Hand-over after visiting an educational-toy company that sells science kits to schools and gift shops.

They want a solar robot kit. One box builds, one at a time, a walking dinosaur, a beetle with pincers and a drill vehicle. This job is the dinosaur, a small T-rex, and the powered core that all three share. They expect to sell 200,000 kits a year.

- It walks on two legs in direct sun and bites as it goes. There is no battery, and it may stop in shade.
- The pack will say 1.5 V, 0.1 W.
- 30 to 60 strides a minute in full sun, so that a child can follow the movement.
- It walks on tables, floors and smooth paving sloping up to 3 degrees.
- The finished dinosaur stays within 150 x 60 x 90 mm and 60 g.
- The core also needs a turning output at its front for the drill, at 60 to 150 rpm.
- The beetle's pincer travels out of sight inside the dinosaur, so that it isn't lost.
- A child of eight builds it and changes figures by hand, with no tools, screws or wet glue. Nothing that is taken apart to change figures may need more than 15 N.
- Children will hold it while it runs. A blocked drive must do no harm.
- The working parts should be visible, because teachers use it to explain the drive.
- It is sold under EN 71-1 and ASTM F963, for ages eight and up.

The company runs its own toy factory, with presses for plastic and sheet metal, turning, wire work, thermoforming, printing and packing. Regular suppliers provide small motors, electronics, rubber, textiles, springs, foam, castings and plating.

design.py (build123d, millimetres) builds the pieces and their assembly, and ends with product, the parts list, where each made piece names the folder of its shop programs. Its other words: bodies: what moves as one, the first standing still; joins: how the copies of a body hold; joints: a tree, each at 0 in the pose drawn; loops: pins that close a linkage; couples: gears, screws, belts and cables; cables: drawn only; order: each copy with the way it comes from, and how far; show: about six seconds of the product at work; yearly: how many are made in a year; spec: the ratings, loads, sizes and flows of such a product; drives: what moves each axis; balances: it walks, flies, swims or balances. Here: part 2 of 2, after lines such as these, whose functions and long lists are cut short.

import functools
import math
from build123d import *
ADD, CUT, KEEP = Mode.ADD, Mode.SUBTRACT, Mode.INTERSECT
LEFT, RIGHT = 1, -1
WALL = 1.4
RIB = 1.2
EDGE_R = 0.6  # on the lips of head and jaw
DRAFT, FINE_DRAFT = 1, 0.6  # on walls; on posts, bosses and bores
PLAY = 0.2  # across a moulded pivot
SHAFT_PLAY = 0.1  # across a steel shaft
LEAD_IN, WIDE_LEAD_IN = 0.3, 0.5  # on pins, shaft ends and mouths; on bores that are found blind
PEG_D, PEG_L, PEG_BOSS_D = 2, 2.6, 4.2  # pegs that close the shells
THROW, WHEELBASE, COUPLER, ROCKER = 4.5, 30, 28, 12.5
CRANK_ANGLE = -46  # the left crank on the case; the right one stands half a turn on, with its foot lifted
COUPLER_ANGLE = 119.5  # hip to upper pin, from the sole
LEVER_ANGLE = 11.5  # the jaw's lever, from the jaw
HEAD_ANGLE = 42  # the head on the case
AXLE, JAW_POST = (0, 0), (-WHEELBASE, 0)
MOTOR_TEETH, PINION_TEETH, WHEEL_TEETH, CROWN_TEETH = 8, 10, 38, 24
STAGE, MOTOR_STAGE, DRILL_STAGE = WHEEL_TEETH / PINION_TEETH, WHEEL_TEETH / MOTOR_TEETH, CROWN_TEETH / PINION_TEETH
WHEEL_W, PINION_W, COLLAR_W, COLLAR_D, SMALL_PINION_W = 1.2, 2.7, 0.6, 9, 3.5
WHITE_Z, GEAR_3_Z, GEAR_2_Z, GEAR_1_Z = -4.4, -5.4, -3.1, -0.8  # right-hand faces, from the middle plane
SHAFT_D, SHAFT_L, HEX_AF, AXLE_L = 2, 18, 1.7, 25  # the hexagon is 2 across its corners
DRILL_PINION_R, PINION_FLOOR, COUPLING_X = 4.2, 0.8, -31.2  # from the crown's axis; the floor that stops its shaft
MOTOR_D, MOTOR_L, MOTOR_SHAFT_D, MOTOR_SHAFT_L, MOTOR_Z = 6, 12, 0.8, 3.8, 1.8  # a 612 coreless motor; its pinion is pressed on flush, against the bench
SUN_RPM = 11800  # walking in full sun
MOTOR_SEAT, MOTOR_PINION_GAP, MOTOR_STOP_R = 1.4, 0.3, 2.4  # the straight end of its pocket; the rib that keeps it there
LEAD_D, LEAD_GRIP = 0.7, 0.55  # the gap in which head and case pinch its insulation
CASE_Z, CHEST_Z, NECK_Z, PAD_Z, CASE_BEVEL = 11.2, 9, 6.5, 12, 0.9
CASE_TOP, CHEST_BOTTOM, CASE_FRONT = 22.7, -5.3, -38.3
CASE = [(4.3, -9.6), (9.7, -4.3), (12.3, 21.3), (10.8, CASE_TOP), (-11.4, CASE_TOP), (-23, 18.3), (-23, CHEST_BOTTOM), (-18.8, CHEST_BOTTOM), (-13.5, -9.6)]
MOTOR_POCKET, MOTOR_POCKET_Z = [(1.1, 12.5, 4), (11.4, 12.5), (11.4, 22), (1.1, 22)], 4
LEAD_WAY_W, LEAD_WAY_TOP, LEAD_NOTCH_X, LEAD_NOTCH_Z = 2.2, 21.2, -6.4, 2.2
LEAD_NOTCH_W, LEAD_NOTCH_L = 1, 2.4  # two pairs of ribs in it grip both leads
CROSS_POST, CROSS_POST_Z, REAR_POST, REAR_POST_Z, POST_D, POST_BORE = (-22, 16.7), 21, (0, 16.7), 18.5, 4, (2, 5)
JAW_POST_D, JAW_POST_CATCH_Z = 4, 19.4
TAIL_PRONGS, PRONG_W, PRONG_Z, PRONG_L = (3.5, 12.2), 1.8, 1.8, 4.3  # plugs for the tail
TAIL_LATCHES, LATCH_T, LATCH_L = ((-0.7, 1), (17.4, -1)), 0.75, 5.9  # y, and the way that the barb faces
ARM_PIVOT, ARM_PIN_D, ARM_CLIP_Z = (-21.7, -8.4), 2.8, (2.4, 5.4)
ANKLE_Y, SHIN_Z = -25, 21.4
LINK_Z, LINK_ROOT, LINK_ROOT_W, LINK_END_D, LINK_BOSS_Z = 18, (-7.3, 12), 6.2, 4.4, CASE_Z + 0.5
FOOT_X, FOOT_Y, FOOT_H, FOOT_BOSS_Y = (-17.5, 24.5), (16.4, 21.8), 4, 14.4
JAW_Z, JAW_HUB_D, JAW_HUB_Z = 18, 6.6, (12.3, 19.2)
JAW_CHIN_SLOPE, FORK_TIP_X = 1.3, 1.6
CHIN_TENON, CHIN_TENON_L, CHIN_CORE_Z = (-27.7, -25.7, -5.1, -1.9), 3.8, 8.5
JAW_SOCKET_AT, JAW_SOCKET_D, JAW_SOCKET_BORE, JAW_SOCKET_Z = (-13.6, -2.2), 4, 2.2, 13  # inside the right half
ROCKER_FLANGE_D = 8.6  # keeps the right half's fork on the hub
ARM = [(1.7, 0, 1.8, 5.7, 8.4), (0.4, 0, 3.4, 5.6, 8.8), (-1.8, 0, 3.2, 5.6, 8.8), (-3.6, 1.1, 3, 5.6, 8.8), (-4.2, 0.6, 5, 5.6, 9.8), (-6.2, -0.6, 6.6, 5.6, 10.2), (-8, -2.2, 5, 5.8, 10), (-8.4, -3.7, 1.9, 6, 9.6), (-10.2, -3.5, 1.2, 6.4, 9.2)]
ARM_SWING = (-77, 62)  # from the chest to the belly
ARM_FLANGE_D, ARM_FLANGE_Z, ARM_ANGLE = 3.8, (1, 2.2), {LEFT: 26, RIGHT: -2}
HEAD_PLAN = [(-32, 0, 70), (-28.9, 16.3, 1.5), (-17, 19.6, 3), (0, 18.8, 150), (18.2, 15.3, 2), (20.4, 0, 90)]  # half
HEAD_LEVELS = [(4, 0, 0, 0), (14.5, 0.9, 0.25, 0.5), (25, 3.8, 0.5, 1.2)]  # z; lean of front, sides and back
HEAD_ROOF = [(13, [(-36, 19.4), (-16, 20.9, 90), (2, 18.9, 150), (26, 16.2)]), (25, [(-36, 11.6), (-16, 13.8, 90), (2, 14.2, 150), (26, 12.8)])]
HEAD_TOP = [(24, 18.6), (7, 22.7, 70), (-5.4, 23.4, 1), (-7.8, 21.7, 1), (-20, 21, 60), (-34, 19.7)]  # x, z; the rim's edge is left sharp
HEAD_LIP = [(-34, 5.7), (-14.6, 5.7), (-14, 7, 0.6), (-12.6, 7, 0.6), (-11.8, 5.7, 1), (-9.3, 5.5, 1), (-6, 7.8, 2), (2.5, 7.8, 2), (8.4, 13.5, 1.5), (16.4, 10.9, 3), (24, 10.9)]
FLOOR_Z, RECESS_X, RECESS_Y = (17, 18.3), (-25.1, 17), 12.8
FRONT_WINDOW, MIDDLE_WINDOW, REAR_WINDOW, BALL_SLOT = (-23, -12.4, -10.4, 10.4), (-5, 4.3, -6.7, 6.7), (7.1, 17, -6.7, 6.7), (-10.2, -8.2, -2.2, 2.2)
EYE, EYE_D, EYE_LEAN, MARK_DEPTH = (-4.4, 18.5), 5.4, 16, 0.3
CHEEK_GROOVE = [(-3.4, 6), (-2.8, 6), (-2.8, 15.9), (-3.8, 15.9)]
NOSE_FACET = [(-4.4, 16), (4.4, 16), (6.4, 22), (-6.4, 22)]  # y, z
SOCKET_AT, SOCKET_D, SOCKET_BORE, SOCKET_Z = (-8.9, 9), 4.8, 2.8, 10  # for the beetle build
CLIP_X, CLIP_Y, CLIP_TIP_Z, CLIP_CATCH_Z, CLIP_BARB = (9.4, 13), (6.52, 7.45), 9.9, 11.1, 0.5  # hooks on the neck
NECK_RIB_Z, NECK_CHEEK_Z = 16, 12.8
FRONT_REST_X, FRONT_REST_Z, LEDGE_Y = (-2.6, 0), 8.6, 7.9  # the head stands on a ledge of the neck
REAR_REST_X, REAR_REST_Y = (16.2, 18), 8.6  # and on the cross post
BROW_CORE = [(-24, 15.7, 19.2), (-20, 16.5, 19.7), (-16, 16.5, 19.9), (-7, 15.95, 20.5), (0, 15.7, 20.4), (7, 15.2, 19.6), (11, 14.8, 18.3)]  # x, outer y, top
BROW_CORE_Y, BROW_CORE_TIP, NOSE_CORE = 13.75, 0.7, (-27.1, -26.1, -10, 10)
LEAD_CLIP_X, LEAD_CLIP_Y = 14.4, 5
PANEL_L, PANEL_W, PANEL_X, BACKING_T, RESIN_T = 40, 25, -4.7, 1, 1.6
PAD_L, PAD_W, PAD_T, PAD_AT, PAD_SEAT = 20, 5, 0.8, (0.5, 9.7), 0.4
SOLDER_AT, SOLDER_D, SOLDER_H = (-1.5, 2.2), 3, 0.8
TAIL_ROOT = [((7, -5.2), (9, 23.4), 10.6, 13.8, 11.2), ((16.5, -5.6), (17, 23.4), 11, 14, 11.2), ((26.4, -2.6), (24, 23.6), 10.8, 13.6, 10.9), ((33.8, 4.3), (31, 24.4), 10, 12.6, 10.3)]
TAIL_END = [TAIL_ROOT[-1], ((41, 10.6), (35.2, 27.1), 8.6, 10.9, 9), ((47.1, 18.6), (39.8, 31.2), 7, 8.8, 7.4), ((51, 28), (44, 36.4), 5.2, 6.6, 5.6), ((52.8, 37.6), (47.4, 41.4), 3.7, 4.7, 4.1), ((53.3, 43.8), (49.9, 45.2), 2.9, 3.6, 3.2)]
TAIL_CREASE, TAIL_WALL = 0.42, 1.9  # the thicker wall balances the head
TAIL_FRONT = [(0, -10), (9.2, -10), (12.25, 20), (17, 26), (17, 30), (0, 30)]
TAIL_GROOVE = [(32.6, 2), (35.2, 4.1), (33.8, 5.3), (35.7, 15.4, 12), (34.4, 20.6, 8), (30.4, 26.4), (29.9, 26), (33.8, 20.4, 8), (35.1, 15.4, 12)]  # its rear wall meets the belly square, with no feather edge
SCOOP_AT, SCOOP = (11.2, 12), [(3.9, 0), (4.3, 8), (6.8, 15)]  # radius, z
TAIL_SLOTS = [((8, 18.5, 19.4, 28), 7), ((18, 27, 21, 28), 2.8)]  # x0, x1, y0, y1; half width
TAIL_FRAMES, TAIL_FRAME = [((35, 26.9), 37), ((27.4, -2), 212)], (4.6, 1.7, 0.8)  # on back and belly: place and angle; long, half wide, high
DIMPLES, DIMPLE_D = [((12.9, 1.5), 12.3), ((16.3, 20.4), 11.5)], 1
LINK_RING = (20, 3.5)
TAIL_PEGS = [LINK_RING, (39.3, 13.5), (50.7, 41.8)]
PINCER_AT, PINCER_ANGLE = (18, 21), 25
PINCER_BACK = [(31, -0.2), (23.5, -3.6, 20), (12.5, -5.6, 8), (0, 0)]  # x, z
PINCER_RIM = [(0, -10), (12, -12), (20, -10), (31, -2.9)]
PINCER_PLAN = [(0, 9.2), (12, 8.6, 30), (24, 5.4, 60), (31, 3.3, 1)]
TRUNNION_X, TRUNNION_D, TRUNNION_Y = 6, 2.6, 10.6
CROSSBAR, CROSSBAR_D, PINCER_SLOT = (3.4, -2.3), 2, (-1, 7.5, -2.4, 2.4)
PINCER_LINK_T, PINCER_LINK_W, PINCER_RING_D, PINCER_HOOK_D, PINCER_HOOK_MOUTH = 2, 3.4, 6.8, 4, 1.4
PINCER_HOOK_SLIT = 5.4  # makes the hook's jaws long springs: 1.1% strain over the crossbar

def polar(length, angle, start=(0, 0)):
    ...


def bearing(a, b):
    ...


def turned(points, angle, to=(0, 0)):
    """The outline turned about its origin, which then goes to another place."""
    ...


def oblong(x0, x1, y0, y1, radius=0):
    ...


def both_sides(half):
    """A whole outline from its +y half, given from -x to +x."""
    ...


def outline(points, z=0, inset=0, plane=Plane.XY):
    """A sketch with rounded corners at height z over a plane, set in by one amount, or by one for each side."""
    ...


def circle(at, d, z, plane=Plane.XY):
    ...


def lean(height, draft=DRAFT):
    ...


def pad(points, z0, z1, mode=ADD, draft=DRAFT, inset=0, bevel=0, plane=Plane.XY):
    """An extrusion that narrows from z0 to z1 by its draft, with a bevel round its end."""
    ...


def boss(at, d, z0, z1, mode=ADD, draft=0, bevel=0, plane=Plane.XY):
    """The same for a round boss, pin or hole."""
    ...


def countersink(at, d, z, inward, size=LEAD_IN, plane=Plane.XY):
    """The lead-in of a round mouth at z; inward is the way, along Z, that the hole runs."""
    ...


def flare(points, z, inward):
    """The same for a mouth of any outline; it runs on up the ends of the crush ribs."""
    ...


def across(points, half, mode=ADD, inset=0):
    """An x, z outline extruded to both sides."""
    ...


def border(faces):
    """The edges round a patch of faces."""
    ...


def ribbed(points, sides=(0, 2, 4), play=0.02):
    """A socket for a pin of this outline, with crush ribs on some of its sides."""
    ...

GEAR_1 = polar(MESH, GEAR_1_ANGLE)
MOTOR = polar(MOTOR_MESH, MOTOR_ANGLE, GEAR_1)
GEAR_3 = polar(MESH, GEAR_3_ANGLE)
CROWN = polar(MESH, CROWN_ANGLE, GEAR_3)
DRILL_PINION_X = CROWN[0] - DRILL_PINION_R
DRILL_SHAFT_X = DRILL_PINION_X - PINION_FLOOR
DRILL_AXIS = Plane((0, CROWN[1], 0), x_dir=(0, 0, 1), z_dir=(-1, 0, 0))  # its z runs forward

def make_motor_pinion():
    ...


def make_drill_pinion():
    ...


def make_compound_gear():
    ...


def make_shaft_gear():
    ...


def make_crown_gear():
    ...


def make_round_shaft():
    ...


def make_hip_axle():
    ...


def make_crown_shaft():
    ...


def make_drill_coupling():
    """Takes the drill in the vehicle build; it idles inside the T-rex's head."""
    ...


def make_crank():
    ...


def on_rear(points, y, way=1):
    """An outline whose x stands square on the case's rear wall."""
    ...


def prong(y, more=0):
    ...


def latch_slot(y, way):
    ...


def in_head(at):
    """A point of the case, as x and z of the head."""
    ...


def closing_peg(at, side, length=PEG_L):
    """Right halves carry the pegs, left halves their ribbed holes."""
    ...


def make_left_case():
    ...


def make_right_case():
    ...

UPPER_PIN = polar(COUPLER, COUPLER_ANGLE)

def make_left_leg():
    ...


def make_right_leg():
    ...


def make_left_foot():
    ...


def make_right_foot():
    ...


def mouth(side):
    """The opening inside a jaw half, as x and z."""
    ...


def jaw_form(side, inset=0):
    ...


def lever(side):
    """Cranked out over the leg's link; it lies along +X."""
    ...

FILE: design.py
def jaw_half(side):
    outside, inside, arm = jaw_form(side), jaw_form(side, RIB), lever(LEFT)
    with BuildPart() as room:
        add(inside)
        pad(oblong(-32, CHIN_TENON[1] + RIB, -8, 1) if side == LEFT else oblong(-32, *CHIN_TENON[1:]), -1, JAW_Z, CUT, draft=-FINE_DRAFT, inset=-0.05)
        boss(AXLE, JAW_HUB_D + (0.6 if side == LEFT else PLAY + 2 * RIB), JAW_Z, 0, CUT, draft=FINE_DRAFT)
    with BuildPart() as half:
        add(outside)
        if side == LEFT:  # this half is the left rocker
            add(arm, rotation=(0, 0, LEVER_ANGLE))
        add(room.part, mode=CUT)
        across(mouth(side), 10, CUT)
        if side == LEFT:  # a ring round the bore for the post
            boss(AXLE, JAW_HUB_D + 0.4, JAW_Z - 1, JAW_HUB_Z[1], bevel=0.4)
            boss(AXLE, JAW_POST_D + PLAY, *JAW_HUB_Z, CUT, draft=FINE_DRAFT)
            countersink(AXLE, JAW_POST_D + PLAY, JAW_HUB_Z[0], 1)
            pad(ribbed(oblong(*CHIN_TENON), range(4)), 0, CHIN_TENON_L + 0.3, CUT, draft=0)
            flare(oblong(*CHIN_TENON), 0, 1)
            loft([outline(oblong(*CHIN_TENON), z, by) for z, by in ((CHIN_TENON_L, 0.1), (CHIN_CORE_Z, [0.2, 0.2, 0.2, 1.1]))], mode=CUT)  # cores the chin
        else:  # a fork that rides on the rocker's hub
            reach = (JAW_HUB_D + PLAY) / 2
            pad([(-reach, -reach, reach), (6, -reach), (6, reach), (-reach, reach, reach)], JAW_Z + 1, 0, CUT, draft=FINE_DRAFT, inset=-0.12)
            pad(oblong(FORK_TIP_X, 8, -8, 0), JAW_Z + 1, 0, CUT, draft=FINE_DRAFT)  # blunts the lower tine
            pad(oblong(*CHIN_TENON), 0, -CHIN_TENON_L, draft=0, bevel=LEAD_IN)
            boss(JAW_SOCKET_AT, JAW_SOCKET_D, JAW_Z - 1.6, JAW_SOCKET_Z, draft=DRAFT)
            boss(JAW_SOCKET_AT, JAW_SOCKET_BORE, JAW_SOCKET_Z, JAW_Z - 2.2, CUT, draft=DRAFT)
            mirror(about=Plane.XY, mode=Mode.REPLACE)
    return half.part


def make_left_jaw():
    return jaw_half(LEFT)


def make_right_jaw():
    return jaw_half(RIGHT)


def make_rocker():
    arm = lever(RIGHT)
    with BuildPart() as hub:
        boss(AXLE, JAW_HUB_D + 0.1, *JAW_HUB_Z, draft=FINE_DRAFT)
        split(bisect_by=Plane.YZ, keep=Keep.TOP)
    with BuildPart() as rocker:
        # Half a flange, on the side away from the lever, so that the mould opens straight
        boss(AXLE, ROCKER_FLANGE_D, JAW_Z + PLAY, JAW_HUB_Z[1], bevel=0.3)
        boss(AXLE, JAW_HUB_D + 0.1, JAW_Z + PLAY, JAW_HUB_Z[0], draft=FINE_DRAFT)
        split(bisect_by=Plane.YZ, keep=Keep.BOTTOM)
        add(hub.part)
        add(arm)
        boss(AXLE, JAW_POST_D + PLAY, *JAW_HUB_Z, CUT, draft=FINE_DRAFT)
        countersink(AXLE, JAW_POST_D + PLAY, JAW_HUB_Z[0], 1)
        mirror(about=Plane.XY, mode=Mode.REPLACE)
    return rocker.part


def arm(side):
    sections = []
    for y, x, thick, z0, z1 in ARM:  # six-sided, widest at the parting
        a, b, edge = x - thick / 2, x + thick / 2, 0.12 * thick
        sections.append(outline([(x, z0), (b, z0 + edge), (b, z1 - edge), (x, z1), (a, z1 - edge), (a, z0 + edge)], -y, plane=Plane.XZ))
    with BuildPart() as body:
        loft(sections, ruled=True)
        boss(AXLE, ARM_PIN_D, ARM_FLANGE_Z[1], ARM[1][3] + 1)
        boss(AXLE, ARM_FLANGE_D, *ARM_FLANGE_Z)
        if side == RIGHT:
            mirror(about=Plane.XY, mode=Mode.REPLACE)
    return body.part


def make_left_arm():
    return arm(LEFT)


def make_right_arm():
    return arm(RIGHT)


# ---------------------------------------------------------------- Head and solar unit
def head_form(inset=0):
    """Steep walls under a sloping roof; the shoulder crease runs where they meet."""
    plan = both_sides(HEAD_PLAN)
    with BuildPart() as form:
        loft([outline(plan, z, [inset + by for by in (front, sides, sides, sides, back, back, sides, sides, sides, front)]) for z, front, sides, back in HEAD_LEVELS])
        (low, wide), (high, narrow) = HEAD_ROOF
        eaves = [(x, y + (y - top[1]) * (low - 3) / (high - low), *r) for (x, y, *r), top in zip(wide, narrow)]
        loft([outline(both_sides(eaves), 3, inset * 1.15), outline(both_sides(narrow), high, inset * 1.15)], ruled=True, mode=KEEP)
    return form.part


def make_head():
    outside, skin, inside = head_form(), head_form(MARK_DEPTH), head_form(WALL)
    under, floor = FLOOR_Z
    post_top = in_head(CROSS_POST)[1] + (POST_D + 0.4) / 2 - lean(REAR_REST_Y, FINE_DRAFT)
    corners = [polar(EYE_D / 2, angle, EYE) for angle in range(90, 450, 72)]
    a, b = (max((p for p, _ in outside.find_intersection_points(Axis((x, 0, z), (0, 1, 0)))), key=lambda p: p.Y) for x, z in (corners[1], corners[4]))
    eye_face = Plane(a + Vector(0, 0.05, 0), z_dir=Vector(0, -math.sin(math.radians(EYE_LEAN)), math.cos(math.radians(EYE_LEAN))).cross(b - a))
    eyes = []
    for keep in (Keep.BOTTOM, Keep.TOP):  # a five-sided flat, steeper than the roof: proud at its tip, sunk at its foot
        with BuildPart() as eye:
            pad(corners, -22, -RECESS_Y - 1, draft=0, plane=Plane.XZ)
            split(bisect_by=eye_face, keep=keep)
            mirror(about=Plane.XZ)
        eyes.append(eye.part)
    with BuildPart() as marks:  # cheek grooves and the facet on the nose
        across(CHEEK_GROOVE, 22)
        pad(NOSE_FACET, -33, -26, draft=0, plane=Plane.YZ)
        add(skin, mode=CUT)
    with BuildPart() as cores:  # grooves from below hollow the brows and the nose's rim
        loft([outline([(BROW_CORE_Y, under - 0.5), (y, under - 0.5), (BROW_CORE_Y + 0.1 + BROW_CORE_TIP, z), (BROW_CORE_Y + 0.1, z)], x, plane=Plane.YZ) for x, y, z in BROW_CORE], ruled=True)
        mirror(about=Plane.XZ)
        pad(oblong(*NOSE_CORE), under - 0.5, floor + 0.6, draft=2)
    with BuildPart() as room:
        add(inside)
        pad(oblong(-40, 30, -30, 30), under, 30, CUT, draft=0)
        add(cores.part)
        for side in (LEFT, RIGHT):
            x, y = SOCKET_AT
            boss((x, side * y), SOCKET_D + 0.2, under, SOCKET_Z, CUT, draft=DRAFT)
            pad(oblong(x - 0.6, x + 0.6, *sorted((side * y, side * 22))), under + 4, SOCKET_Z + 3, CUT, draft=FINE_DRAFT)
            pad(oblong(BALL_SLOT[0] - 1.4, BALL_SLOT[1] + 0.6, *sorted((side * BALL_SLOT[3], side * (BALL_SLOT[3] + RIB)))), under, SOCKET_Z + 2.4, CUT)
        # A cross rib straddles the neck
        rib = (MIDDLE_WINDOW[1] + 0.4, MIDDLE_WINDOW[1] + 0.4 + RIB)
        pad(oblong(*rib, -22, 22), under + 4, NECK_RIB_Z, CUT, draft=FINE_DRAFT)
        for side in (LEFT, RIGHT):
            pad(oblong(*rib, *sorted((side * (NECK_Z + 0.03), side * 22))), NECK_RIB_Z + 0.5, NECK_CHEEK_Z, CUT, draft=FINE_DRAFT, inset=lean(under + 3.5 - NECK_RIB_Z, FINE_DRAFT) - 0.02)
    with BuildPart() as head:
        add(outside)
        across(HEAD_LIP + HEAD_TOP, 25, KEEP)
        fillet(border([f for f in head.faces() if abs(f.normal_at().Y) < 0.001 and f.normal_at().Z < -0.3]), EDGE_R)
        add(marks.part, mode=CUT)
        add(eyes[0])
        add(eyes[1], mode=CUT)
        add(room.part, mode=CUT)
        # Recess for the panel, with seats for its pads, and windows in the floor
        pad(oblong(*RECESS_X, -RECESS_Y, RECESS_Y, 0.6), floor, 25, CUT, draft=-DRAFT)
        for window in (FRONT_WINDOW, MIDDLE_WINDOW, REAR_WINDOW, BALL_SLOT):
            pad(oblong(*window), under, floor, CUT, draft=0)
        pad(oblong(MIDDLE_WINDOW[1], REAR_WINDOW[0], -4.5, 4.5), floor, floor - 0.4, CUT, draft=0)  # the leads pass here
        for side in (LEFT, RIGHT):
            seat = sorted((side * (MIDDLE_WINDOW[3] - 0.1), side * (PAD_AT[1] + PAD_W / 2)))
            pad(oblong(PAD_AT[0] - PAD_L / 2, PAD_AT[0] + PAD_L / 2, *seat), floor, floor - PAD_SEAT, CUT, inset=-PLAY)
            boss((SOCKET_AT[0], side * SOCKET_AT[1]), SOCKET_BORE, SOCKET_Z, under, CUT, draft=FINE_DRAFT)
            # Rests before and behind the hook take the head's weight and a push on the nose
            inner, outer, wide = *CLIP_Y, MIDDLE_WINDOW[3] + RIB
            loft([outline(oblong(*xs, *sorted((side * y0, side * y1))), z) for z, xs, y0, y1 in (
                (under, (FRONT_REST_X[0] - 2, rib[1] - 0.3), MIDDLE_WINDOW[3], wide + 0.2), (FRONT_REST_Z, FRONT_REST_X, MIDDLE_WINDOW[3] + 0.1, wide))], ruled=True)
            pad(oblong(*REAR_REST_X, *sorted((side * REAR_REST_Y, side * (REAR_REST_Y + RIB)))), under, post_top, draft=FINE_DRAFT)
            # Hook on the neck; its barb rides up the catch's slope when the head is pulled off
            hook = [(inner + 0.1, CLIP_TIP_Z), (outer - 0.1, CLIP_TIP_Z), (outer + 0.2, under), (REAR_WINDOW[3], under), (inner, CLIP_CATCH_Z),
                    (inner - CLIP_BARB, CLIP_CATCH_Z), (inner - CLIP_BARB, CLIP_CATCH_Z - 0.25)]
            pad([(side * y, z) for y, z in hook][::side], *CLIP_X, draft=0, plane=Plane.YZ)
            # Clip for a lead: open toward the front, it narrows to pinch the insulation
            for way, far in ((-1, 1.4), (1, 2.2)):
                jaw = [(LEAD_CLIP_X, LEAD_D / 2 + LEAD_IN), (LEAD_CLIP_X + 0.7, LEAD_GRIP / 2), (LEAD_CLIP_X + 1.4, LEAD_GRIP / 2), (LEAD_CLIP_X + 1.7, LEAD_D / 2 + 0.1),
                       (RECESS_X[1] + 1.2, LEAD_D / 2 + 0.1), (RECESS_X[1] + 1.2, far), (LEAD_CLIP_X, far)]
                pad([(x, side * (LEAD_CLIP_Y + way * y)) for x, y in jaw][::side * way], under - 2, under + 0.4, draft=0)
    return head.part


def make_foam_pad():
    with BuildPart() as foam:
        extrude(outline(oblong(-PAD_L / 2, PAD_L / 2, -PAD_W / 2, PAD_W / 2, 0.5)), PAD_T)
    return foam.part


PANEL = oblong(-PANEL_L / 2, PANEL_L / 2, -PANEL_W / 2, PANEL_W / 2, 0.5)


def make_panel_board():
    with BuildPart() as board:
        extrude(outline(PANEL), BACKING_T)
    return board.part


def make_panel_cells():
    """The cells under their dome of resin."""
    with BuildPart() as resin:
        loft([outline(PANEL, RESIN_T * rise, by) for rise, by in ((0, 0), (0.65, 0.8), (1, 2.2))])
    return resin.part


def make_solder_pad():
    with BuildPart() as blob:
        boss(AXLE, SOLDER_D, 0, -SOLDER_H, bevel=0.5)
    return blob.part


def make_motor():
    with BuildPart() as can:
        boss(AXLE, MOTOR_D, -MOTOR_L, 0, bevel=0.3)
        boss(AXLE, MOTOR_SHAFT_D + 0.04, 0, -MOTOR_L + 1, CUT)
    return can.part


def make_motor_shaft():
    with BuildPart() as shaft:
        boss(AXLE, MOTOR_SHAFT_D, -MOTOR_L + 1.1, MOTOR_SHAFT_L, bevel=0.1)
    return shaft.part


# ---------------------------------------------------------------- Tail
def tail_section(rows, k, inset=0, ahead=0):
    """Half a section: a sloping belly facet, the crease, the flank and a flat top."""
    belly, top, w_belly, w_crease, w_top = rows[k]
    before, after, height, way = rows[max(k - 1, 0)], rows[min(k + 1, len(rows) - 1)], math.dist(belly, top), bearing(belly, top)
    skew = [abs(math.sin(math.radians(way - bearing(before[i], after[i])))) for i in (0, 1)] if rows[k] is not TAIL_END[0] else (0.8, 0.9)
    seam = -1 if inset > 0.5 else 0
    points = [(height, seam), (height - lean(w_top, 1.5), w_top, 1.6), (TAIL_CREASE * height, w_crease, 4), (lean(w_belly, 2), w_belly, 2), (0, seam)]
    plane = Plane((*belly, 0), x_dir=(*polar(1, way), 0), z_dir=(*polar(1, way - 90), 0))
    return outline(points, ahead, [inset / skew[1], inset, inset, inset / skew[0], 0], plane)


def scoop(more=0):
    return loft([circle(SCOOP_AT, 2 * (r + more), z) for r, z in [(SCOOP[0][0] - 0.1, -2)] + SCOOP[1:]], ruled=True, mode=CUT)


@functools.cache
def tail_form(inset=0):
    hollow = inset > 0.5
    with BuildPart() as form:
        loft([tail_section(TAIL_ROOT, k, inset) for k in range(len(TAIL_ROOT))])
        loft([tail_section(TAIL_END, k, inset) for k in range(len(TAIL_END) - hollow)])
        if not inset:  # the blunt tip
            loft([tail_section(TAIL_END, len(TAIL_END) - 1, by, ahead) for by, ahead in ((0, 0), (0.2, 0.7), (0.49, 1.1))], ruled=True)
        pad(TAIL_FRONT, -2, 16, CUT, draft=-DRAFT, inset=0.035 - min(inset, WALL))
        scoop(min(inset, WALL))
    return form.part


def in_pincer(x, z):
    """A point of the pincer jaw, in the case's frame."""
    return turned([(x, z)], PINCER_ANGLE, PINCER_AT)[0]


TRUNNION = (TRUNNION_X, PINCER_RIM[0][1] + (PINCER_RIM[1][1] - PINCER_RIM[0][1]) * TRUNNION_X / PINCER_RIM[1][0])


def tail_frame(at, angle, inset=0):
    length, _, height = TAIL_FRAME
    return turned(oblong(inset - length / 2, length / 2 - inset, -1 - 2 * inset, height + 2 * inset), angle, at)


def tail_half(side):
    outside, skin, inside = tail_form(), tail_form(0.3), tail_form(TAIL_WALL)
    with BuildPart() as groove:
        pad(TAIL_GROOVE, -1, 16, draft=0)
        add(skin, mode=CUT)
    with BuildPart() as room:
        add(inside)
        for at in TAIL_PEGS[:2]:
            boss(at, PEG_BOSS_D - 0.1, -2, 15, CUT, draft=-FINE_DRAFT)
        boss(in_pincer(*TRUNNION), TRUNNION_D + 2.4, PINCER_PLAN[0][1] - 0.1, 15, CUT, draft=-DRAFT)
        for y, way in TAIL_LATCHES:  # the barbs catch behind these ribs
            pad(on_rear(oblong(0, PRONG_L - 0.05, LATCH_T / 2 + 0.06, LATCH_T / 2 + RIB), y, way), -2, 15, CUT, draft=-FINE_DRAFT)
    with BuildPart() as half:
        add(outside)
        add(groove.part, mode=CUT)
        for frame in TAIL_FRAMES:
            pad(tail_frame(*frame), 0, TAIL_FRAME[1], draft=0)
            pad(tail_frame(*frame, 1), 0, TAIL_FRAME[1] - 0.9, CUT, draft=0)
        add(room.part, mode=CUT)
        for box, z in TAIL_SLOTS:
            pad(oblong(*box), 0, z, CUT)
        for y in TAIL_PRONGS:
            pad(prong(y, WALL), 0, PRONG_Z + SHAFT_PLAY / 2, CUT, draft=0, inset=-SHAFT_PLAY / 2)
        for y, way in TAIL_LATCHES:
            pad(latch_slot(y, way), 0, PRONG_Z + PLAY / 2, CUT, draft=0)
        for at, z in DIMPLES:
            boss(at, DIMPLE_D, z - 0.3, 15, CUT)
        boss(in_pincer(*TRUNNION), TRUNNION_D + PLAY, 0, TRUNNION_Y + 0.2, CUT)
        countersink(in_pincer(*TRUNNION), TRUNNION_D + PLAY, PINCER_PLAN[0][1] - 0.1, 1)
        for at, length in zip(TAIL_PEGS, (PEG_L, PEG_L, PEG_L / 2)):
            closing_peg(at, side, length)
        if side == RIGHT:
            mirror(about=Plane.XY, mode=Mode.REPLACE)
    return half.part


def make_left_tail():
    return tail_half(LEFT)


def make_right_tail():
    return tail_half(RIGHT)


def pincer_room(wall):
    """Open at the rim and at the root."""
    with BuildPart() as room:
        pad(both_sides([(-3, PINCER_PLAN[0][1]), *PINCER_PLAN[1:]]), -14, 2, inset=wall, draft=2)
        across([(-4, -16), (33, -16), (33, 0.7), *PINCER_BACK[1:-1], (-4, 1.8)], 12, KEEP, inset=wall)
    return room.part


def make_pincer():
    """An open claw: X along it, Z out of its back."""
    room = pincer_room(WALL)
    with BuildPart() as claw:
        pad(both_sides(PINCER_PLAN), -13, 2, draft=2)
        across(PINCER_RIM + PINCER_BACK, 12, KEEP)
        add(room, mode=CUT)
        pad(oblong(*PINCER_SLOT), -7, 2, CUT, draft=0)
        boss(CROSSBAR, CROSSBAR_D, -PINCER_SLOT[3] - 1, PINCER_SLOT[3] + 1, plane=Plane.XZ)
        for side in (LEFT, RIGHT):
            boss(TRUNNION, TRUNNION_D, side * 7.7, side * TRUNNION_Y, bevel=0.3, plane=Plane.XZ)
    return claw.part


PINCER_HOOK = in_pincer(*CROSSBAR)


def make_pincer_link():
    hook, half = (math.dist(LINK_RING, PINCER_HOOK), 0), PINCER_LINK_T / 2
    with BuildPart() as link:
        pad(oblong(0, hook[0], -PINCER_LINK_W / 2, PINCER_LINK_W / 2), -half, half, draft=0)
        boss(AXLE, PINCER_RING_D, -half, half)
        boss(hook, PINCER_HOOK_D, -half, half)
        pad(oblong(PINCER_RING_D / 2 + 0.5, hook[0] - PINCER_HOOK_SLIT - RIB, -0.6, 0.6, 0.4), half, half - 0.8, CUT)
        boss(AXLE, PEG_BOSS_D + PLAY, -half, half, CUT)
        boss(hook, CROSSBAR_D + 0.05, -half, half, CUT)
        jaws = both_sides([(-PINCER_HOOK_SLIT, PINCER_HOOK_MOUTH / 2, 0.65), (0.9, PINCER_HOOK_MOUTH / 2), (2.5, 1.5)])
        pad(turned(jaws, 0, hook), -half, half, CUT, draft=0)
    return link.part


# ---------------------------------------------------------------- The pose
def four_bar(crank_angle):
    """Hip, the leg's angle and the rocker's angle on the case."""
    hip = polar(THROW, crank_angle)
    span = math.dist(hip, JAW_POST)
    coupler = bearing(hip, JAW_POST) % 360 - math.degrees(math.acos((COUPLER**2 + span**2 - ROCKER**2) / (2 * COUPLER * span)))
    return hip, coupler - COUPLER_ANGLE, bearing(JAW_POST, polar(COUPLER, coupler, hip))


def meshed(at, teeth, angle, other_at, other_teeth):
    """The angle of a gear whose teeth fall into the gaps of a given one."""
    line = bearing(at, other_at)
    return line + 180 + 180 / other_teeth - (angle - line) * teeth / other_teeth


def spot(at, angle=0, z=0):
    return Location((*at, z), (0, 0, angle))


LEFT_HIP, PITCH, JAW_LEVER = four_bar(CRANK_ANGLE)  # the left sole lies flat on the floor
RIGHT_HIP, RIGHT_LEG_ANGLE, ROCKER_ANGLE = four_bar(CRANK_ANGLE + 180)
AXLE_HEIGHT = FOOT_H - ANKLE_Y - polar(THROW, CRANK_ANGLE - PITCH)[1]
UPRIGHT = Rot(-90, 0, 0)  # for pieces drawn with Z up
ON_CASE = Pos(0, 0, AXLE_HEIGHT) * Plane.XZ.location * Rot(0, 0, -PITCH)
ON_HEAD = ON_CASE * spot(JAW_POST, HEAD_ANGLE) * UPRIGHT
ON_PANEL = ON_HEAD * Pos(0, 0, FLOOR_Z[1] - PAD_SEAT + PAD_T)
ON_JAW = ON_CASE * spot(JAW_POST, JAW_LEVER - LEVER_ANGLE)
ON_LEFT_LEG, ON_RIGHT_LEG = ON_CASE * spot(LEFT_HIP, PITCH), ON_CASE * spot(RIGHT_HIP, RIGHT_LEG_ANGLE)
ON_SOLE = Pos(0, ANKLE_Y - FOOT_H) * UPRIGHT
ON_DRILL = ON_CASE * DRILL_AXIS.location
GEAR_3_TURN = meshed(AXLE, WHEEL_TEETH, CRANK_ANGLE, GEAR_3, PINION_TEETH)
CROWN_TURN = meshed(GEAR_3, PINION_TEETH, GEAR_3_TURN, CROWN, WHEEL_TEETH)
GEAR_2_TURN = meshed(GEAR_3, WHEEL_TEETH, GEAR_3_TURN, AXLE, PINION_TEETH)
GEAR_1_TURN = meshed(AXLE, WHEEL_TEETH, GEAR_2_TURN, GEAR_1, PINION_TEETH)
MOTOR_TURN = meshed(GEAR_1, WHEEL_TEETH, GEAR_1_TURN, MOTOR, MOTOR_TEETH)
DRILL_TURN = 180 / PINION_TEETH - (CROWN_TURN - 180) * DRILL_STAGE

if __name__ == "__main__":
    crank, compound, shaft_gear, round_shaft, foam_pad, solder = make_crank(), make_compound_gear(), make_shaft_gear(), make_round_shaft(), make_foam_pad(), make_solder_pad()
    assembly = Compound(children=[
        ON_CASE * make_right_case(),  # Right case-1
        ON_CASE * make_left_case(),  # Left case-1
        ON_CASE * spot(MOTOR, 0, MOTOR_Z) * make_motor(),  # Motor-1
        ON_CASE * spot(MOTOR, 0, MOTOR_Z) * make_motor_shaft(),  # Motor shaft-1
        ON_CASE * spot(MOTOR, MOTOR_TURN, MOTOR_Z + MOTOR_PINION_GAP) * make_motor_pinion(),  # Motor pinion-1
        ON_CASE * spot(GEAR_1, GEAR_1_TURN, GEAR_1_Z) * compound,  # Compound gear-1
        ON_CASE * spot(AXLE, GEAR_2_TURN, GEAR_2_Z) * compound,  # Compound gear-2
        ON_CASE * spot(GEAR_3, GEAR_3_TURN, GEAR_3_Z) * compound,  # Compound gear-3
        ON_CASE * spot(GEAR_1) * round_shaft,  # Round shaft-1
        ON_CASE * spot(GEAR_3) * round_shaft,  # Round shaft-2
        ON_CASE * spot(AXLE, CRANK_ANGLE) * make_hip_axle(),  # Hip axle-1
        ON_CASE * spot(AXLE, CRANK_ANGLE, WHITE_Z) * shaft_gear,  # Shaft gear-1
        ON_CASE * spot(CROWN, CROWN_TURN) * make_crown_shaft(),  # Crown shaft-1
        ON_CASE * spot(CROWN, CROWN_TURN, WHITE_Z) * shaft_gear,  # Shaft gear-2
        ON_CASE * spot(CROWN, CROWN_TURN) * make_crown_gear(),  # Crown gear-1
        ON_DRILL * Pos(0, 0, SHAFT_L / 2 - DRILL_SHAFT_X) * round_shaft,  # Round shaft-3
        ON_DRILL * spot(AXLE, DRILL_TURN, SMALL_PINION_W - DRILL_PINION_X) * Rot(180, 0, 0) * make_drill_pinion(),  # Drill pinion-1
        ON_DRILL * Pos(0, 0, -COUPLING_X) * make_drill_coupling(),  # Drill coupling-1
        ON_CASE * spot(AXLE, CRANK_ANGLE) * crank,  # Crank-1
        ON_CASE * spot(AXLE, CRANK_ANGLE) * Rot(0, 180, 0) * crank,  # Crank-2
        ON_LEFT_LEG * make_left_leg(),  # Left leg-1
        ON_LEFT_LEG * ON_SOLE * make_left_foot(),  # Left foot-1
        ON_RIGHT_LEG * make_right_leg(),  # Right leg-1
        ON_RIGHT_LEG * ON_SOLE * make_right_foot(),  # Right foot-1
        ON_JAW * make_left_jaw(),  # Left jaw-1
        ON_JAW * make_right_jaw(),  # Right jaw-1
        ON_CASE * spot(JAW_POST, ROCKER_ANGLE) * make_rocker(),  # Rocker-1
        ON_CASE * spot(ARM_PIVOT, ARM_ANGLE[LEFT]) * make_left_arm(),  # Left arm-1
        ON_CASE * spot(ARM_PIVOT, ARM_ANGLE[RIGHT]) * make_right_arm(),  # Right arm-1
        ON_HEAD * make_head(),  # Head-1
        *[ON_PANEL * Pos(PAD_AT[0], side * PAD_AT[1], -PAD_T) * foam_pad for side in (LEFT, RIGHT)],  # Foam pad
        ON_PANEL * Pos(PANEL_X, 0) * make_panel_board(),  # Panel board-1
        ON_PANEL * Pos(PANEL_X, 0, BACKING_T) * make_panel_cells(),  # Panel cells-1
        *[ON_PANEL * Pos(SOLDER_AT[0], side * SOLDER_AT[1]) * solder for side in (LEFT, RIGHT)],  # Solder pad
        ON_CASE * make_left_tail(),  # Left tail-1
        ON_CASE * make_right_tail(),  # Right tail-1
        ON_CASE * spot(PINCER_AT, PINCER_ANGLE) * UPRIGHT * make_pincer(),  # Pincer-1
        ON_CASE * spot(LINK_RING, bearing(LINK_RING, PINCER_HOOK)) * make_pincer_link(),  # Pincer link-1
    ])

RED, SMOKE, DEEP_SMOKE = "#e2231a plastic", "#141216 clear plastic", "#1c1a1c translucent plastic"
ACROSS = [0, -1, 0]  # every cross axis points to the left flank
FORWARD = [*(ON_DRILL.z_axis.direction)]
HEAD_UP = [*(ON_HEAD.z_axis.direction)]
RATIO = MOTOR_STAGE * STAGE**3


def point(frame, x, y, z=0):
    return [round(v, 3) for v in (frame * Pos(x, y, z)).position]


def way(frame, x, y, z=0):
    return [round(v, 4) for v in ((frame * Pos(x, y, z)).position - frame.position).normalized()]


def made(material, finish, *names):
    return {name: {"folder": name.lower().replace(" ", "_"), "material": material, "finish": finish} for name in names}


def hinge(name, on, moves, at, **more):
    return {"name": name, "type": "hinge", "on": on, "moves": moves, "at": at, "axis": ACROSS, **more}


def put(*copies, side=LEFT, travel=30):
    return {"put": list(copies), "from": [0, -side, 0], "travel": travel}

def lead(side, colour):
    """From its solder pad through the head's clip, in a slack loop that lets the head be laid aside, through the case's notch to the motor's back."""
    lane, x, z, y = side * LEAD_CLIP_Y, MOTOR[0] + side * 0.45, -1.3 - side * 0.38, LEAD_WAY_TOP - 0.55
    through = [(ON_HEAD, (SOLDER_AT[0], side * SOLDER_AT[1], 18.3), (1, 0, 0)), (ON_HEAD, (7, side * 3.2, 18.3), (1, 0.2, 0)),
               (ON_HEAD, (12.4, lane, 18.3), (1, 0, 0)), (ON_HEAD, (15.4, lane, 15.3), (0, 0, -1)), (ON_HEAD, (15.4, lane * 0.9, 13), (0, 0, -1)),
               (ON_HEAD, (19, lane * 0.7, 9.9), (1, 0, 0)), (ON_CASE, (-14, 23.8, -5.5 - side * 2), (1, 0.35, -0.8)),
               (ON_CASE, (-3, 24, -13.6 - side * 0.45), (1, 0, -0.2)), (ON_CASE, (5.5 + side * 0.45, 24.6, -10.2), (0, 0.3, 1)),
               (ON_CASE, (0, 27.4, -6.2 + side * 0.45), (-1, 0.2, 0.3)), (ON_CASE, (LEAD_NOTCH_X, 23.6, z), (0, -1, 0)),
               (ON_CASE, (LEAD_NOTCH_X, CASE_TOP - LEAD_NOTCH_L, z), (0, -1, 0)), (ON_CASE, (LEAD_NOTCH_X + 2.4, 17.9, z), (1, 0, 0)),
               (ON_CASE, (x - 3, y, z), (1, 0, 0)), (ON_CASE, (x, y, -MOTOR_POCKET_Z - 0.4), (0, 0, -1)),
               (ON_CASE, (x, y, MOTOR_Z - MOTOR_L), (0, 0, -1)), (ON_CASE, (x, y - 2.15, MOTOR_Z - MOTOR_L - 2.15), (0, -1, 0)),
               (ON_CASE, (x, y - 4.3, MOTOR_Z - MOTOR_L), (0, 0, 1))]
    return {"d": LEAD_D, "finish": colour + " plastic", "through": [["body", point(frame, *at), way(frame, *to)] for frame, at, to in through]}


PANEL_UNIT, MOTOR_UNIT = "solar panel 40 x 25, 1.5 V 75 mA, with two solder pads", "coreless DC motor 612, 1.2 V 10000 rpm 0.1 W, with leads"
product = {
    "name": "Solar T-rex robot kit",
    "yearly": 200000,
    "pieces": {
        **made("ABS", RED, "Head", "Left jaw", "Right jaw", "Left arm", "Right arm"),
        **made("ABS", RED, "Left tail", "Right tail", "Pincer", "Pincer link", "Drill coupling"),
        **made("ABS", SMOKE, "Left case", "Left leg", "Right leg"),
        **made("ABS", DEEP_SMOKE, "Right case", "Crank", "Rocker", "Left foot", "Right foot"),
        **made("acetal (POM)", "white plastic", "Motor pinion", "Drill pinion", "Shaft gear"),
        **made("acetal (POM)", "#e8c414 plastic", "Compound gear"),
        **made("acetal (POM)", "#d8301c plastic", "Crown gear"),
        **made("cold-heading steel C10C", "nickel", "Round shaft", "Hip axle", "Crown shaft"),
        **made("foam", "black foam", "Foam pad"),
        "Panel board": {"bought": PANEL_UNIT, "material": "FR4", "finish": "#14703c plastic", "grams": 1.9},
        "Panel cells": {"bought": PANEL_UNIT, "finish": "#101640 plastic", "grams": 1.8},
        "Solder pad": {"bought": PANEL_UNIT, "finish": "tin", "grams": 0.04},
        "Motor": {"bought": MOTOR_UNIT, "finish": "nickel", "grams": 1.4},
        "Motor shaft": {"bought": MOTOR_UNIT, "finish": "steel", "grams": 0.06},
    },
    "bodies": {
        "body": ["Right case-1", "Left case-1"],
        "cranks": ["Hip axle-1", "Shaft gear-1", "Crank-1", "Crank-2"],
        "left leg": ["Left leg-1", "Left foot-1"],
        "right leg": ["Right leg-1", "Right foot-1"],
        "jaw": ["Left jaw-1", "Right jaw-1"],
        "rocker": ["Rocker-1"],
        "left arm": ["Left arm-1"],
        "right arm": ["Right arm-1"],
        "rotor": ["Motor shaft-1", "Motor pinion-1"],
        "gear 1": ["Compound gear-1"],
        "gear 2": ["Compound gear-2"],
        "gear 3": ["Compound gear-3"],
        "crown": ["Crown shaft-1", "Shaft gear-2", "Crown gear-1"],
        "drill": ["Round shaft-3", "Drill pinion-1", "Drill coupling-1"],
    },
    "joins": [
        ["Right case-1", "Left case-1", "press"], ["Motor-1", "Right case-1", "press"], ["Motor pinion-1", "Motor shaft-1", "press"],
        ["Shaft gear-1", "Hip axle-1", "press"], ["Crank-1", "Hip axle-1", "press"], ["Crank-2", "Hip axle-1", "press"],
        ["Shaft gear-2", "Crown shaft-1", "press"], ["Crown gear-1", "Crown shaft-1", "press"],
        ["Drill pinion-1", "Round shaft-3", "press"], ["Drill coupling-1", "Round shaft-3", "press"],
        ["Left foot-1", "Left leg-1", "press"], ["Right foot-1", "Right leg-1", "press"], ["Right jaw-1", "Left jaw-1", "press"],
        ["Head-1", "Left case-1", "snap"], ["Head-1", "Right case-1", "snap"],
        *[[f"Foam pad-{k}", other, "glue"] for k in (1, 2) for other in ("Head-1", "Panel board-1")],
        ["Right tail-1", "Left tail-1", "press"], ["Left tail-1", "Left case-1", "snap"], ["Right tail-1", "Right case-1", "snap"],
        ["Pincer link-1", "Pincer-1", "snap"],
        ["Panel cells-1", "Panel board-1", "glue"],  # the panel's maker casts the resin onto the board
        ["Left leg-1", "Crank-1", "snap"], ["Right leg-1", "Crank-2", "snap"], ["Left jaw-1", "Left case-1", "snap"], ["Rocker-1", "Right case-1", "snap"],
        ["Left arm-1", "Left case-1", "snap"], ["Right arm-1", "Right case-1", "snap"],  # these six snap on and still turn
    ],
    "joints": [
        hinge("stride", "body", "cranks", point(ON_CASE, *AXLE)),
        hinge("left hip", "cranks", "left leg", point(ON_LEFT_LEG, 0, 0, LINK_Z)),
        hinge("right hip", "cranks", "right leg", point(ON_RIGHT_LEG, 0, 0, -LINK_Z)),
        hinge("jaw", "body", "jaw", point(ON_CASE, *JAW_POST, 16)),
        hinge("rocker", "body", "rocker", point(ON_CASE, *JAW_POST, -16)),
        hinge("left shoulder", "body", "left arm", point(ON_CASE, *ARM_PIVOT, 3.5), range=[a - ARM_ANGLE[LEFT] for a in ARM_SWING], holds_by=["Left arm-1", "Left case-1"]),
        hinge("right shoulder", "body", "right arm", point(ON_CASE, *ARM_PIVOT, -3.5), range=[a - ARM_ANGLE[RIGHT] for a in ARM_SWING], holds_by=["Right arm-1", "Right case-1"]),
        hinge("rotor", "body", "rotor", point(ON_CASE, *MOTOR)),
        hinge("gear 1", "body", "gear 1", point(ON_CASE, *GEAR_1)),
        hinge("gear 2", "body", "gear 2", point(ON_CASE, *AXLE)),
        hinge("gear 3", "body", "gear 3", point(ON_CASE, *GEAR_3)),
        hinge("crown", "body", "crown", point(ON_CASE, *CROWN)),
        hinge("drill", "body", "drill", point(ON_DRILL, 0, 0, -COUPLING_X), axis=FORWARD),
    ],
    "loops": [
        {"between": ["left leg", "jaw"], "at": point(ON_LEFT_LEG, *UPPER_PIN, 19), "axis": ACROSS},
        {"between": ["right leg", "rocker"], "at": point(ON_RIGHT_LEG, *UPPER_PIN, -19), "axis": ACROSS},
    ],
    "couples": [
        {"follows": "gear 3", "drive": "stride", "ratio": -STAGE, "between": ["Compound gear-3", "Shaft gear-1"]},
        {"follows": "gear 2", "drive": "gear 3", "ratio": -STAGE, "between": ["Compound gear-2", "Compound gear-3"]},
        {"follows": "gear 1", "drive": "gear 2", "ratio": -STAGE, "between": ["Compound gear-1", "Compound gear-2"]},
        {"follows": "rotor", "drive": "gear 1", "ratio": -MOTOR_STAGE, "between": ["Motor pinion-1", "Compound gear-1"]},
        {"follows": "crown", "drive": "gear 3", "ratio": -1 / STAGE, "between": ["Shaft gear-2", "Compound gear-3"]},
        {"follows": "drill", "drive": "crown", "ratio": -DRILL_STAGE, "between": ["Drill pinion-1", "Crown gear-1"]},
    ],
    # 1.15 mN m/A, 4 ohm, 20 mA idle, 261:1, 90% a stage: 8.8 mN m at the cranks on 65 mA, 10.8 stalled on 75 mA; the lift asks 2.2 and friction
    "drives": [{"joint": "stride", "by": ["Motor-1", "Motor shaft-1"], "rated": 0.0088, "peak": 0.0108, "speed": round(SUN_RPM * 6 / RATIO)}],
    "balances": True,
    # Supply: one rail, from the panel's three cells in series: 1.65 V open circuit, 75 mA short circuit, 1.55 V at the 32 mA of walking in full sun.
    # The red (+) and the black (-) lead run from its pads straight to the motor. No switch, driver or sensor: shade stops it.
    "cables": [lead(LEFT, "red"), lead(RIGHT, "black")],
    "order": [
        # Panel and motor come wired together: the motor goes through the head's rear window before the panel is stuck down
        {"group": "motor", "steps": [put("Motor-1", "Motor shaft-1"), put("Motor pinion-1")]},
        {"group": "head", "steps": [put("Head-1"), {"put": ["Foam pad-1", "Foam pad-2"], "from": HEAD_UP, "travel": 10},
                                    {"put": ["Panel board-1", "Panel cells-1", "Solder pad-1", "Solder pad-2"], "from": HEAD_UP, "travel": 10}]},
        put("Right case-1"),
        put("Crank-2", side=RIGHT),  # it lies on the bench, on its timing pin, and seats the axle
        put("@motor"),  # the leads are pressed into their notch, which holds them while the case is open
        put("Hip axle-1"), put("Shaft gear-1"),  # the axle bottoms in the crank, and the gear stops on the crank's journal
        {"group": "short shaft", "steps": [put("Crown shaft-1"), put("Shaft gear-2", side=RIGHT)]},
        put("@short shaft"),
        put("Round shaft-1", "Round shaft-2"),
        put("Compound gear-3"), put("Compound gear-2"), put("Compound gear-1"),
        {"group": "drill drive", "steps": [put("Round shaft-3"), {"put": ["Drill pinion-1"], "from": [-v for v in FORWARD], "travel": 10}, {"put": ["Drill coupling-1"], "from": FORWARD, "travel": 10}]},
        put("@drill drive"),
        put("Crown gear-1"),
        put("Left case-1"),
        put("Crank-1"),
        {"put": ["Left arm-1", "Right arm-1"], "from": way(ON_CASE, 0, -1), "travel": 15},
        {"put": ["@head"], "from": HEAD_UP, "travel": 25},
        {"group": "pincer", "steps": [put("Pincer-1"), {"put": ["Pincer link-1"], "from": way(ON_CASE, *polar(1, bearing(PINCER_HOOK, LINK_RING))), "travel": 20}]},
        {"group": "tail", "steps": [put("Right tail-1"), put("@pincer"), put("Left tail-1")]},
        {"put": ["@tail"], "from": way(ON_CASE, *polar(1, bearing(*CASE[1:3]) - 90)), "travel": 15},
        {"group": "left leg", "steps": [put("Left leg-1"), {"put": ["Left foot-1"], "from": way(ON_LEFT_LEG, 0, -1), "travel": 8}]},
        put("@left leg", travel=45),
        put("Left jaw-1"),
        {"group": "right leg", "steps": [put("Right leg-1"), {"put": ["Right foot-1"], "from": way(ON_RIGHT_LEG, 0, -1), "travel": 8}]},
        put("@right leg", side=RIGHT, travel=45),
        {"group": "right jaw", "steps": [put("Rocker-1"), {"put": ["Right jaw-1"], "from": way(ON_JAW, -1, 0), "travel": 12}]},
        put("@right jaw", side=RIGHT),
    ],
    "show": [{"move": {"stride": 1440}, "seconds": 5.3, "steady": True}],
    "spec": {"size": [135, 54, 80], "grams": 50, "volts": 1.5, "watts": 0.1},
}
